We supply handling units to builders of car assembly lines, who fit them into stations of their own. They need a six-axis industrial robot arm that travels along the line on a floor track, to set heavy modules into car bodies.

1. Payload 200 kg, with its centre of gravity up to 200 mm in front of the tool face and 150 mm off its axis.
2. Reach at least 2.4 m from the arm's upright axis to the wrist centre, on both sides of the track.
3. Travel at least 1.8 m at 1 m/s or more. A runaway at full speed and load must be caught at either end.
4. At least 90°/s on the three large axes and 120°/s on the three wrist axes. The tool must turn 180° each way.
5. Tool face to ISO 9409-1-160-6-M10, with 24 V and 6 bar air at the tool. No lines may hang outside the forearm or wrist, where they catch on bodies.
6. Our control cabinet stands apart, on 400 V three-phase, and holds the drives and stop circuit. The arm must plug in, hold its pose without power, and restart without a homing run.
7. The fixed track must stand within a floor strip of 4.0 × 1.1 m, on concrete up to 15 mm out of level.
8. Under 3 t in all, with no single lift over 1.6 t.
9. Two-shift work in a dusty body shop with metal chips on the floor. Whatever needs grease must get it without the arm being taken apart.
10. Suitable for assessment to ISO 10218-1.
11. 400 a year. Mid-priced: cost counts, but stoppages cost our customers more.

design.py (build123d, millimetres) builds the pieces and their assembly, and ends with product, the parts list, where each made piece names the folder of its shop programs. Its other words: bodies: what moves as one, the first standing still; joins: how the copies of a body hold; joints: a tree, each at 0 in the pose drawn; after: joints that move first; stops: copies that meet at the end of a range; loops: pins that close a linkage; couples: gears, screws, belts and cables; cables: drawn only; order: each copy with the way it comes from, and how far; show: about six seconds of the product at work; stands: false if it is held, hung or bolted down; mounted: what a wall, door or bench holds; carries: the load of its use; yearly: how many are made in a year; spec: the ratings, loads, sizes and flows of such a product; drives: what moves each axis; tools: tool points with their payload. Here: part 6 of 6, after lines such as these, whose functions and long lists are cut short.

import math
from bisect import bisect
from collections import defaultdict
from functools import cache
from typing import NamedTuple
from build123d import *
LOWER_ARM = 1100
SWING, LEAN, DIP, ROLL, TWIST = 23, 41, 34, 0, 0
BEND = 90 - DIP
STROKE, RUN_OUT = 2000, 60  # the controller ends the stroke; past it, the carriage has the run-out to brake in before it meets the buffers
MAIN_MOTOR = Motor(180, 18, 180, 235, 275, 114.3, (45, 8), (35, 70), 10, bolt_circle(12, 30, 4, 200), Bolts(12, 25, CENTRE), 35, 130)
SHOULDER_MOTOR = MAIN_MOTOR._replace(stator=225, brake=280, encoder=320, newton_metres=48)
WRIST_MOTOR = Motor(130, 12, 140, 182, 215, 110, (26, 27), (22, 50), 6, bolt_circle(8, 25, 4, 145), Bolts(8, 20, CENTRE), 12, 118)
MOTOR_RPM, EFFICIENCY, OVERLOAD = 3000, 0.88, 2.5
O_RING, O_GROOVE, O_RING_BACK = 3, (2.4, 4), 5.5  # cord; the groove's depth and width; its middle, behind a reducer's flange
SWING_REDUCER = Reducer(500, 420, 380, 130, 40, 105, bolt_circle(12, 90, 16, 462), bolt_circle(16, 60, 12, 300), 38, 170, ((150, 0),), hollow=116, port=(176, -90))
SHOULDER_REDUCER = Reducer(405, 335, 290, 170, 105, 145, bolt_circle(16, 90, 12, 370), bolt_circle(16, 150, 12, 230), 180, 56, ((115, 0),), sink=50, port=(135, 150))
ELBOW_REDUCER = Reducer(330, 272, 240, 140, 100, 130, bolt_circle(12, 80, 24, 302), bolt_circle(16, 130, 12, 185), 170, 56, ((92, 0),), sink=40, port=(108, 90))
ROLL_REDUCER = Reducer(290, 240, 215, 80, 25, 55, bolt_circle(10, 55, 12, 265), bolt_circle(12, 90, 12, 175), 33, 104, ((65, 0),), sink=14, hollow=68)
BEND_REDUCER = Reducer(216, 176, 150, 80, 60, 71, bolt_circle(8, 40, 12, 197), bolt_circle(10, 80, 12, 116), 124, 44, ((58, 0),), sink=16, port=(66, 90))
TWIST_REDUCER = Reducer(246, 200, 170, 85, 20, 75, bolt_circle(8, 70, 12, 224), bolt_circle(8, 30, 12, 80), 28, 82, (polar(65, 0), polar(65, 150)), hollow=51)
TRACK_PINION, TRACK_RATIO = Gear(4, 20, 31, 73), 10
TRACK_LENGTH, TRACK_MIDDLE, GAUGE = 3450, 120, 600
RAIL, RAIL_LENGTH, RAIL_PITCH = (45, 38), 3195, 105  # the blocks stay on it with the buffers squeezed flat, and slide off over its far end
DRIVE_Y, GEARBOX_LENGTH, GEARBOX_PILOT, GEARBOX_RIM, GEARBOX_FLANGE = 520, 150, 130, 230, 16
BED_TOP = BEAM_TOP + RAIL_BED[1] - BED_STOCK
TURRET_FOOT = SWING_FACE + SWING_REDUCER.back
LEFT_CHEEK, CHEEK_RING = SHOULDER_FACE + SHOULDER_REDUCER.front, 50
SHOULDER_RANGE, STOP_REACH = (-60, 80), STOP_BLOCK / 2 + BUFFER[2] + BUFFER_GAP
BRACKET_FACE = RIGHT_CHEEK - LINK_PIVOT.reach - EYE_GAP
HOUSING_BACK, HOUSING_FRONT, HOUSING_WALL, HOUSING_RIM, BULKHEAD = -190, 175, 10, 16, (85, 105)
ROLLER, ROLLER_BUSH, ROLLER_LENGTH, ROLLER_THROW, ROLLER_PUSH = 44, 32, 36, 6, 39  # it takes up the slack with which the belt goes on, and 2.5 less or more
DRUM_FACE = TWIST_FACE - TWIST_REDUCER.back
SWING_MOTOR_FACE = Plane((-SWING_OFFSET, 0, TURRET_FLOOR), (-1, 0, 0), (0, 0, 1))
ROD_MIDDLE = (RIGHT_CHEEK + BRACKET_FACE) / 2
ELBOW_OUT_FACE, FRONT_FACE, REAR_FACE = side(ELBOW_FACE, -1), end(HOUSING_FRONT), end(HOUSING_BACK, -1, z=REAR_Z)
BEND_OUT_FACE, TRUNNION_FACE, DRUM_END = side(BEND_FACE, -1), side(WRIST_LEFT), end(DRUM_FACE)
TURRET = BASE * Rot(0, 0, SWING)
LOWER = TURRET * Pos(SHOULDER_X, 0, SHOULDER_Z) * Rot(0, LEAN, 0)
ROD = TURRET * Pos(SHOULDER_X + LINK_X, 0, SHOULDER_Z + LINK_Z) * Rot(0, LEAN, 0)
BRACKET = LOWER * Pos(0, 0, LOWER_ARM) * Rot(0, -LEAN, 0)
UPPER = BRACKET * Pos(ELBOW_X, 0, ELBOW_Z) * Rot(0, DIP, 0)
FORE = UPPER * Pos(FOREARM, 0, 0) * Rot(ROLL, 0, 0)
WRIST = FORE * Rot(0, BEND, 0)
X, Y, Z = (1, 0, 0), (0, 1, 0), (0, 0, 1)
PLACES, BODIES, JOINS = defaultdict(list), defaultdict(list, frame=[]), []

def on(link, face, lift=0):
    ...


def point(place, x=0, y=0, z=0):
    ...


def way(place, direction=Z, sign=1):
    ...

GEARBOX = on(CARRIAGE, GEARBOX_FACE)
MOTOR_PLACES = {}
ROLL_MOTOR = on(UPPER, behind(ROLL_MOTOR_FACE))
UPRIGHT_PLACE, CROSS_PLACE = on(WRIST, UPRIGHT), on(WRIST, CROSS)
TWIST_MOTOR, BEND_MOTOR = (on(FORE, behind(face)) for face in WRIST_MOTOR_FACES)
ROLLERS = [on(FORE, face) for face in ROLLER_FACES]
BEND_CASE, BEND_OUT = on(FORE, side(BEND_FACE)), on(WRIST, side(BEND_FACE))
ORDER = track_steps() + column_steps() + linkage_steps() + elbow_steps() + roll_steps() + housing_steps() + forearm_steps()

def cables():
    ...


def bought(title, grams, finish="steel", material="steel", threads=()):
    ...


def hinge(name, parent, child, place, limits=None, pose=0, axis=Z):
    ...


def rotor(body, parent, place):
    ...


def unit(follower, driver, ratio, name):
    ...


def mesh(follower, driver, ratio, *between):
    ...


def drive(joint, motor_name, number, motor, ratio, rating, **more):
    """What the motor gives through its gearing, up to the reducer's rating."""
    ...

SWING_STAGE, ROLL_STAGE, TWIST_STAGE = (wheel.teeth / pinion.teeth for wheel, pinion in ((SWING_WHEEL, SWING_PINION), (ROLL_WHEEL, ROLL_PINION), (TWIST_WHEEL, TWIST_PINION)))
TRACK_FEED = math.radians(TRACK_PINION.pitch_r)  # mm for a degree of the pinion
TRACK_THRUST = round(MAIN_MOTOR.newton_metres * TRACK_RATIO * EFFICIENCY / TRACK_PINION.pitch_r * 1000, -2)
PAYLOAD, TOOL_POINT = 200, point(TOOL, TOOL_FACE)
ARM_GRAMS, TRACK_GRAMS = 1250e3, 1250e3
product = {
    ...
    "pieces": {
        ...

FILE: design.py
        "Loop bush": bought("split cable bush 80 for 60", 65, "black rubber", "rubber NBR"), "Tool cable bush": bought("split cable bush 40 for 24", 24, "black rubber", "rubber NBR"),
        "Earth lug": bought("earth ring terminal M6, 6 mm2", 5, "zinc steel", "copper"),
        **{f"{name} motor O-ring": bought(f"O-ring {motor.o_ring}x{O_RING}", 4, "black rubber", "rubber NBR") for name, motor in (("Main", MAIN_MOTOR), ("Wrist", WRIST_MOTOR))},
        "Core plug": bought("blanking plug 42", 20, "black rubber", "rubber NBR"), "Cheek plug": bought("blanking plug 54", 30, "black rubber", "rubber NBR"),
        "Grease hole plug": bought("blanking plug 22", 5, "black rubber", "rubber NBR"),
        "Standoff": {"bought": "STANDOFF M3x12"}, "Dowel": {"bought": "ISO2338 20x40"},
        "Diamond pin": bought("hardened diamond locating pin 20 x 40, oversize shank", 78), "Clocking dowel": bought("hardened diamond locating pin 10 x 20, oversize shank", 10),
        "Levelling screw": {"bought": "ISO4026 M16x50"}, "Lock nut": {"bought": "ISO4032 M16"}, "Washer": {"bought": "ISO7089 M10"}, "Clinch nut": {"bought": "CLINCH M4"},
        **{name: {"bought": name.replace("Screw", "ISO4762"), "finish": "zinc steel"} for name in PLACES if name.startswith("Screw M")}},
    "bodies": dict(BODIES),
    "joins": JOINS,
    "joints": [
        {"name": "track", "type": "slide", "on": "frame", "moves": "carriage", "at": [GAUGE / 2, 0, BED_TOP + RAIL[1] / 2], "axis": list(Y), "range": [-STROKE / 2, STROKE / 2]},
        hinge("swing", "carriage", "turret", TURRET * Pos(0, 0, TURRET_FOOT - 30), (-180, 180), SWING),
        {**hinge("shoulder", "turret", "lower arm", LOWER * Pos(0, LEFT_CHEEK), SHOULDER_RANGE, LEAN, Y), "after": {"elbow": -DIP}},  # the controller keeps 30 degrees between lower arm and forearm
        hinge("link", "turret", "link rod", ROD * Pos(0, ROD_MIDDLE), SHOULDER_RANGE, LEAN, Y),
        hinge("knuckle", "lower arm", "bracket", BRACKET * Pos(0, ROD_MIDDLE), [-limit for limit in reversed(SHOULDER_RANGE)], -LEAN, Y),
        hinge("elbow", "bracket", "housing", UPPER * Pos(0, BRACKET_FACE), (-90, 75), DIP, Y),
        hinge("roll", "housing", "forearm", UPPER * Pos(HOUSING_FRONT + 15, 0), (-210, 210), ROLL, X),
        hinge("bend", "forearm", "wrist", FORE, (-125, 125), BEND, Y),
        hinge("twist", "wrist", "flange", WRIST * Pos(DRUM_FACE + 30, 0), (-210, 210), TWIST, X),
        rotor("track pinion", "carriage", GEARBOX), rotor("track motor", "carriage", GEARBOX * Pos(0, 0, GEARBOX_LENGTH)),
        rotor("swing wheel", "turret", TURRET * Pos(0, 0, TURRET_FOOT)), rotor("swing motor", "turret", on(TURRET, SWING_MOTOR_FACE)),
        rotor("shoulder motor", "turret", MOTOR_PLACES["shoulder"] * Rot(180, 0, 0)), rotor("elbow motor", "bracket", MOTOR_PLACES["elbow"]),
        rotor("roll wheel", "housing", on(UPPER, FRONT_FACE)), rotor("roll motor", "housing", ROLL_MOTOR),
        rotor("bend input", "forearm", BEND_CASE * Pos(0, 0, -50)), rotor("bend motor", "forearm", BEND_MOTOR * Rot(180, 0, 0)),
        rotor("twist wheel", "wrist", on(WRIST, DRUM_END)), rotor("pinion shaft", "wrist", UPRIGHT_PLACE * Pos(0, 0, 70)),
        rotor("cross shaft", "wrist", CROSS_PLACE * Pos(0, 0, 50)), rotor("twist motor", "forearm", TWIST_MOTOR),
        *(rotor(f"{name} roller", "forearm", place * Pos(0, 0, ROLLER_LENGTH / 2)) for name, place in zip(("twist", "bend"), ROLLERS))],
    "loops": [{"between": ["link rod", "bracket"], "at": point(ROD, 0, ROD_MIDDLE, LOWER_ARM), "axis": way(ROD, Y)}],
    "stops": [{"joint": "track", "at": sign * (STROKE / 2 + RUN_OUT), "between": pair} for sign, pair in ((-1, ["Striker plate-1", "Track buffer-1"]), (1, ["Striker plate-2", "Track buffer-4"]))],
    "couples": [
        mesh("track pinion", "track", 1 / TRACK_FEED, "Track pinion-1", "Rack-1"), unit("track motor", "track pinion", TRACK_RATIO, "Track gearbox"),
        unit("swing wheel", "swing", SWING_REDUCER.ratio, "Swing reducer"), mesh("swing motor", "swing wheel", -SWING_STAGE, "Swing pinion-1", "Swing wheel-1"),
        unit("shoulder motor", "shoulder", SHOULDER_REDUCER.ratio, "Shoulder reducer"), unit("elbow motor", "elbow", ELBOW_REDUCER.ratio, "Elbow reducer"),
        unit("roll wheel", "roll", -ROLL_REDUCER.ratio, "Roll reducer"), mesh("roll motor", "roll wheel", -ROLL_STAGE, "Roll pinion-1", "Roll wheel-1"),
        unit("bend input", "bend", BEND_REDUCER.ratio, "Bend reducer"), {"follows": "bend motor", "drive": "bend input", "between": ["Bend motor pulley-1", "Bend pulley-1"], "belt": "Bend belt-1"},
        unit("twist wheel", "twist", -TWIST_REDUCER.ratio, "Twist reducer"), mesh("pinion shaft", "twist wheel", -TWIST_STAGE, "Pinion shaft-1", "Twist wheel-1"),
        mesh("cross shaft", "pinion shaft", -1, "Mitre gear-2", "Mitre gear-1"), {"follows": "twist motor", "drive": "cross shaft", "between": ["Motor pulley-1", "Pulley-1"], "belt": "Twist belt-1"},  # this belt also runs as the wrist bends
        {"follows": "twist roller", "drive": "twist motor", "between": ["Tension roller-1", "Motor pulley-1"], "belt": "Twist belt-1", "crossed": True},
        {"follows": "bend roller", "drive": "bend motor", "between": ["Tension roller-2", "Bend motor pulley-1"], "belt": "Bend belt-1", "crossed": True}],
    "drives": [
        {"joint": "track", "by": ["Main motor stator-1", "Main motor rotor-1"], "rated": TRACK_THRUST, "peak": OVERLOAD * TRACK_THRUST, "speed": round(MOTOR_RPM * 6 / TRACK_RATIO * TRACK_FEED), "brake": True},
        drive("swing", "Main motor", 2, MAIN_MOTOR, SWING_REDUCER.ratio * SWING_STAGE, 4900), drive("shoulder", "Shoulder motor", 1, SHOULDER_MOTOR, SHOULDER_REDUCER.ratio, 7000),
        drive("elbow", "Main motor", 3, MAIN_MOTOR, ELBOW_REDUCER.ratio, 4900), drive("roll", "Wrist motor", 1, WRIST_MOTOR, ROLL_REDUCER.ratio * ROLL_STAGE, 1300),
        drive("bend", "Wrist motor", 3, WRIST_MOTOR, BEND_REDUCER.ratio, 1300), drive("twist", "Wrist motor", 2, WRIST_MOTOR, TWIST_REDUCER.ratio * TWIST_STAGE, 700, **{"with": "bend"})],
    "tools": [{"on": "Tool flange-1", "at": TOOL_POINT, "payload_kg": PAYLOAD}],
    "carries": [{"on": ["Tool flange-1"], "newtons": round(PAYLOAD * 9.81)}],
    "cables": cables(),
    "order": ORDER,
    "stands": False,
    "mounted": [copy for copy in BODIES["frame"] if copy.startswith(("Sleeper", "Floor pad"))],  # the floor anchors pass through both
    "show": [
        {"move": {"shoulder": -35, "elbow": -25, "bend": 25}, "seconds": 1},
        {"move": {"track": 900, "swing": -75, "twist": 90}, "seconds": 1.4},
        {"move": {"shoulder": 10, "elbow": 15, "bend": -15}, "seconds": 1},
        {"move": {"shoulder": -45, "elbow": -40, "bend": -40, "roll": 90}, "seconds": 1.2},
        {"move": {"track": -300, "swing": 10, "twist": -120, "roll": 0, "bend": 40}, "seconds": 1.6},
        {"move": {"track": 0, "swing": 0, "shoulder": 0, "elbow": 0, "bend": 0, "twist": 0}, "seconds": 1.2}],
    "spec": {"grams": ARM_GRAMS + TRACK_GRAMS, "volts": 400, "mates": [["Tool flange-1", "PCD 160"]]},
}
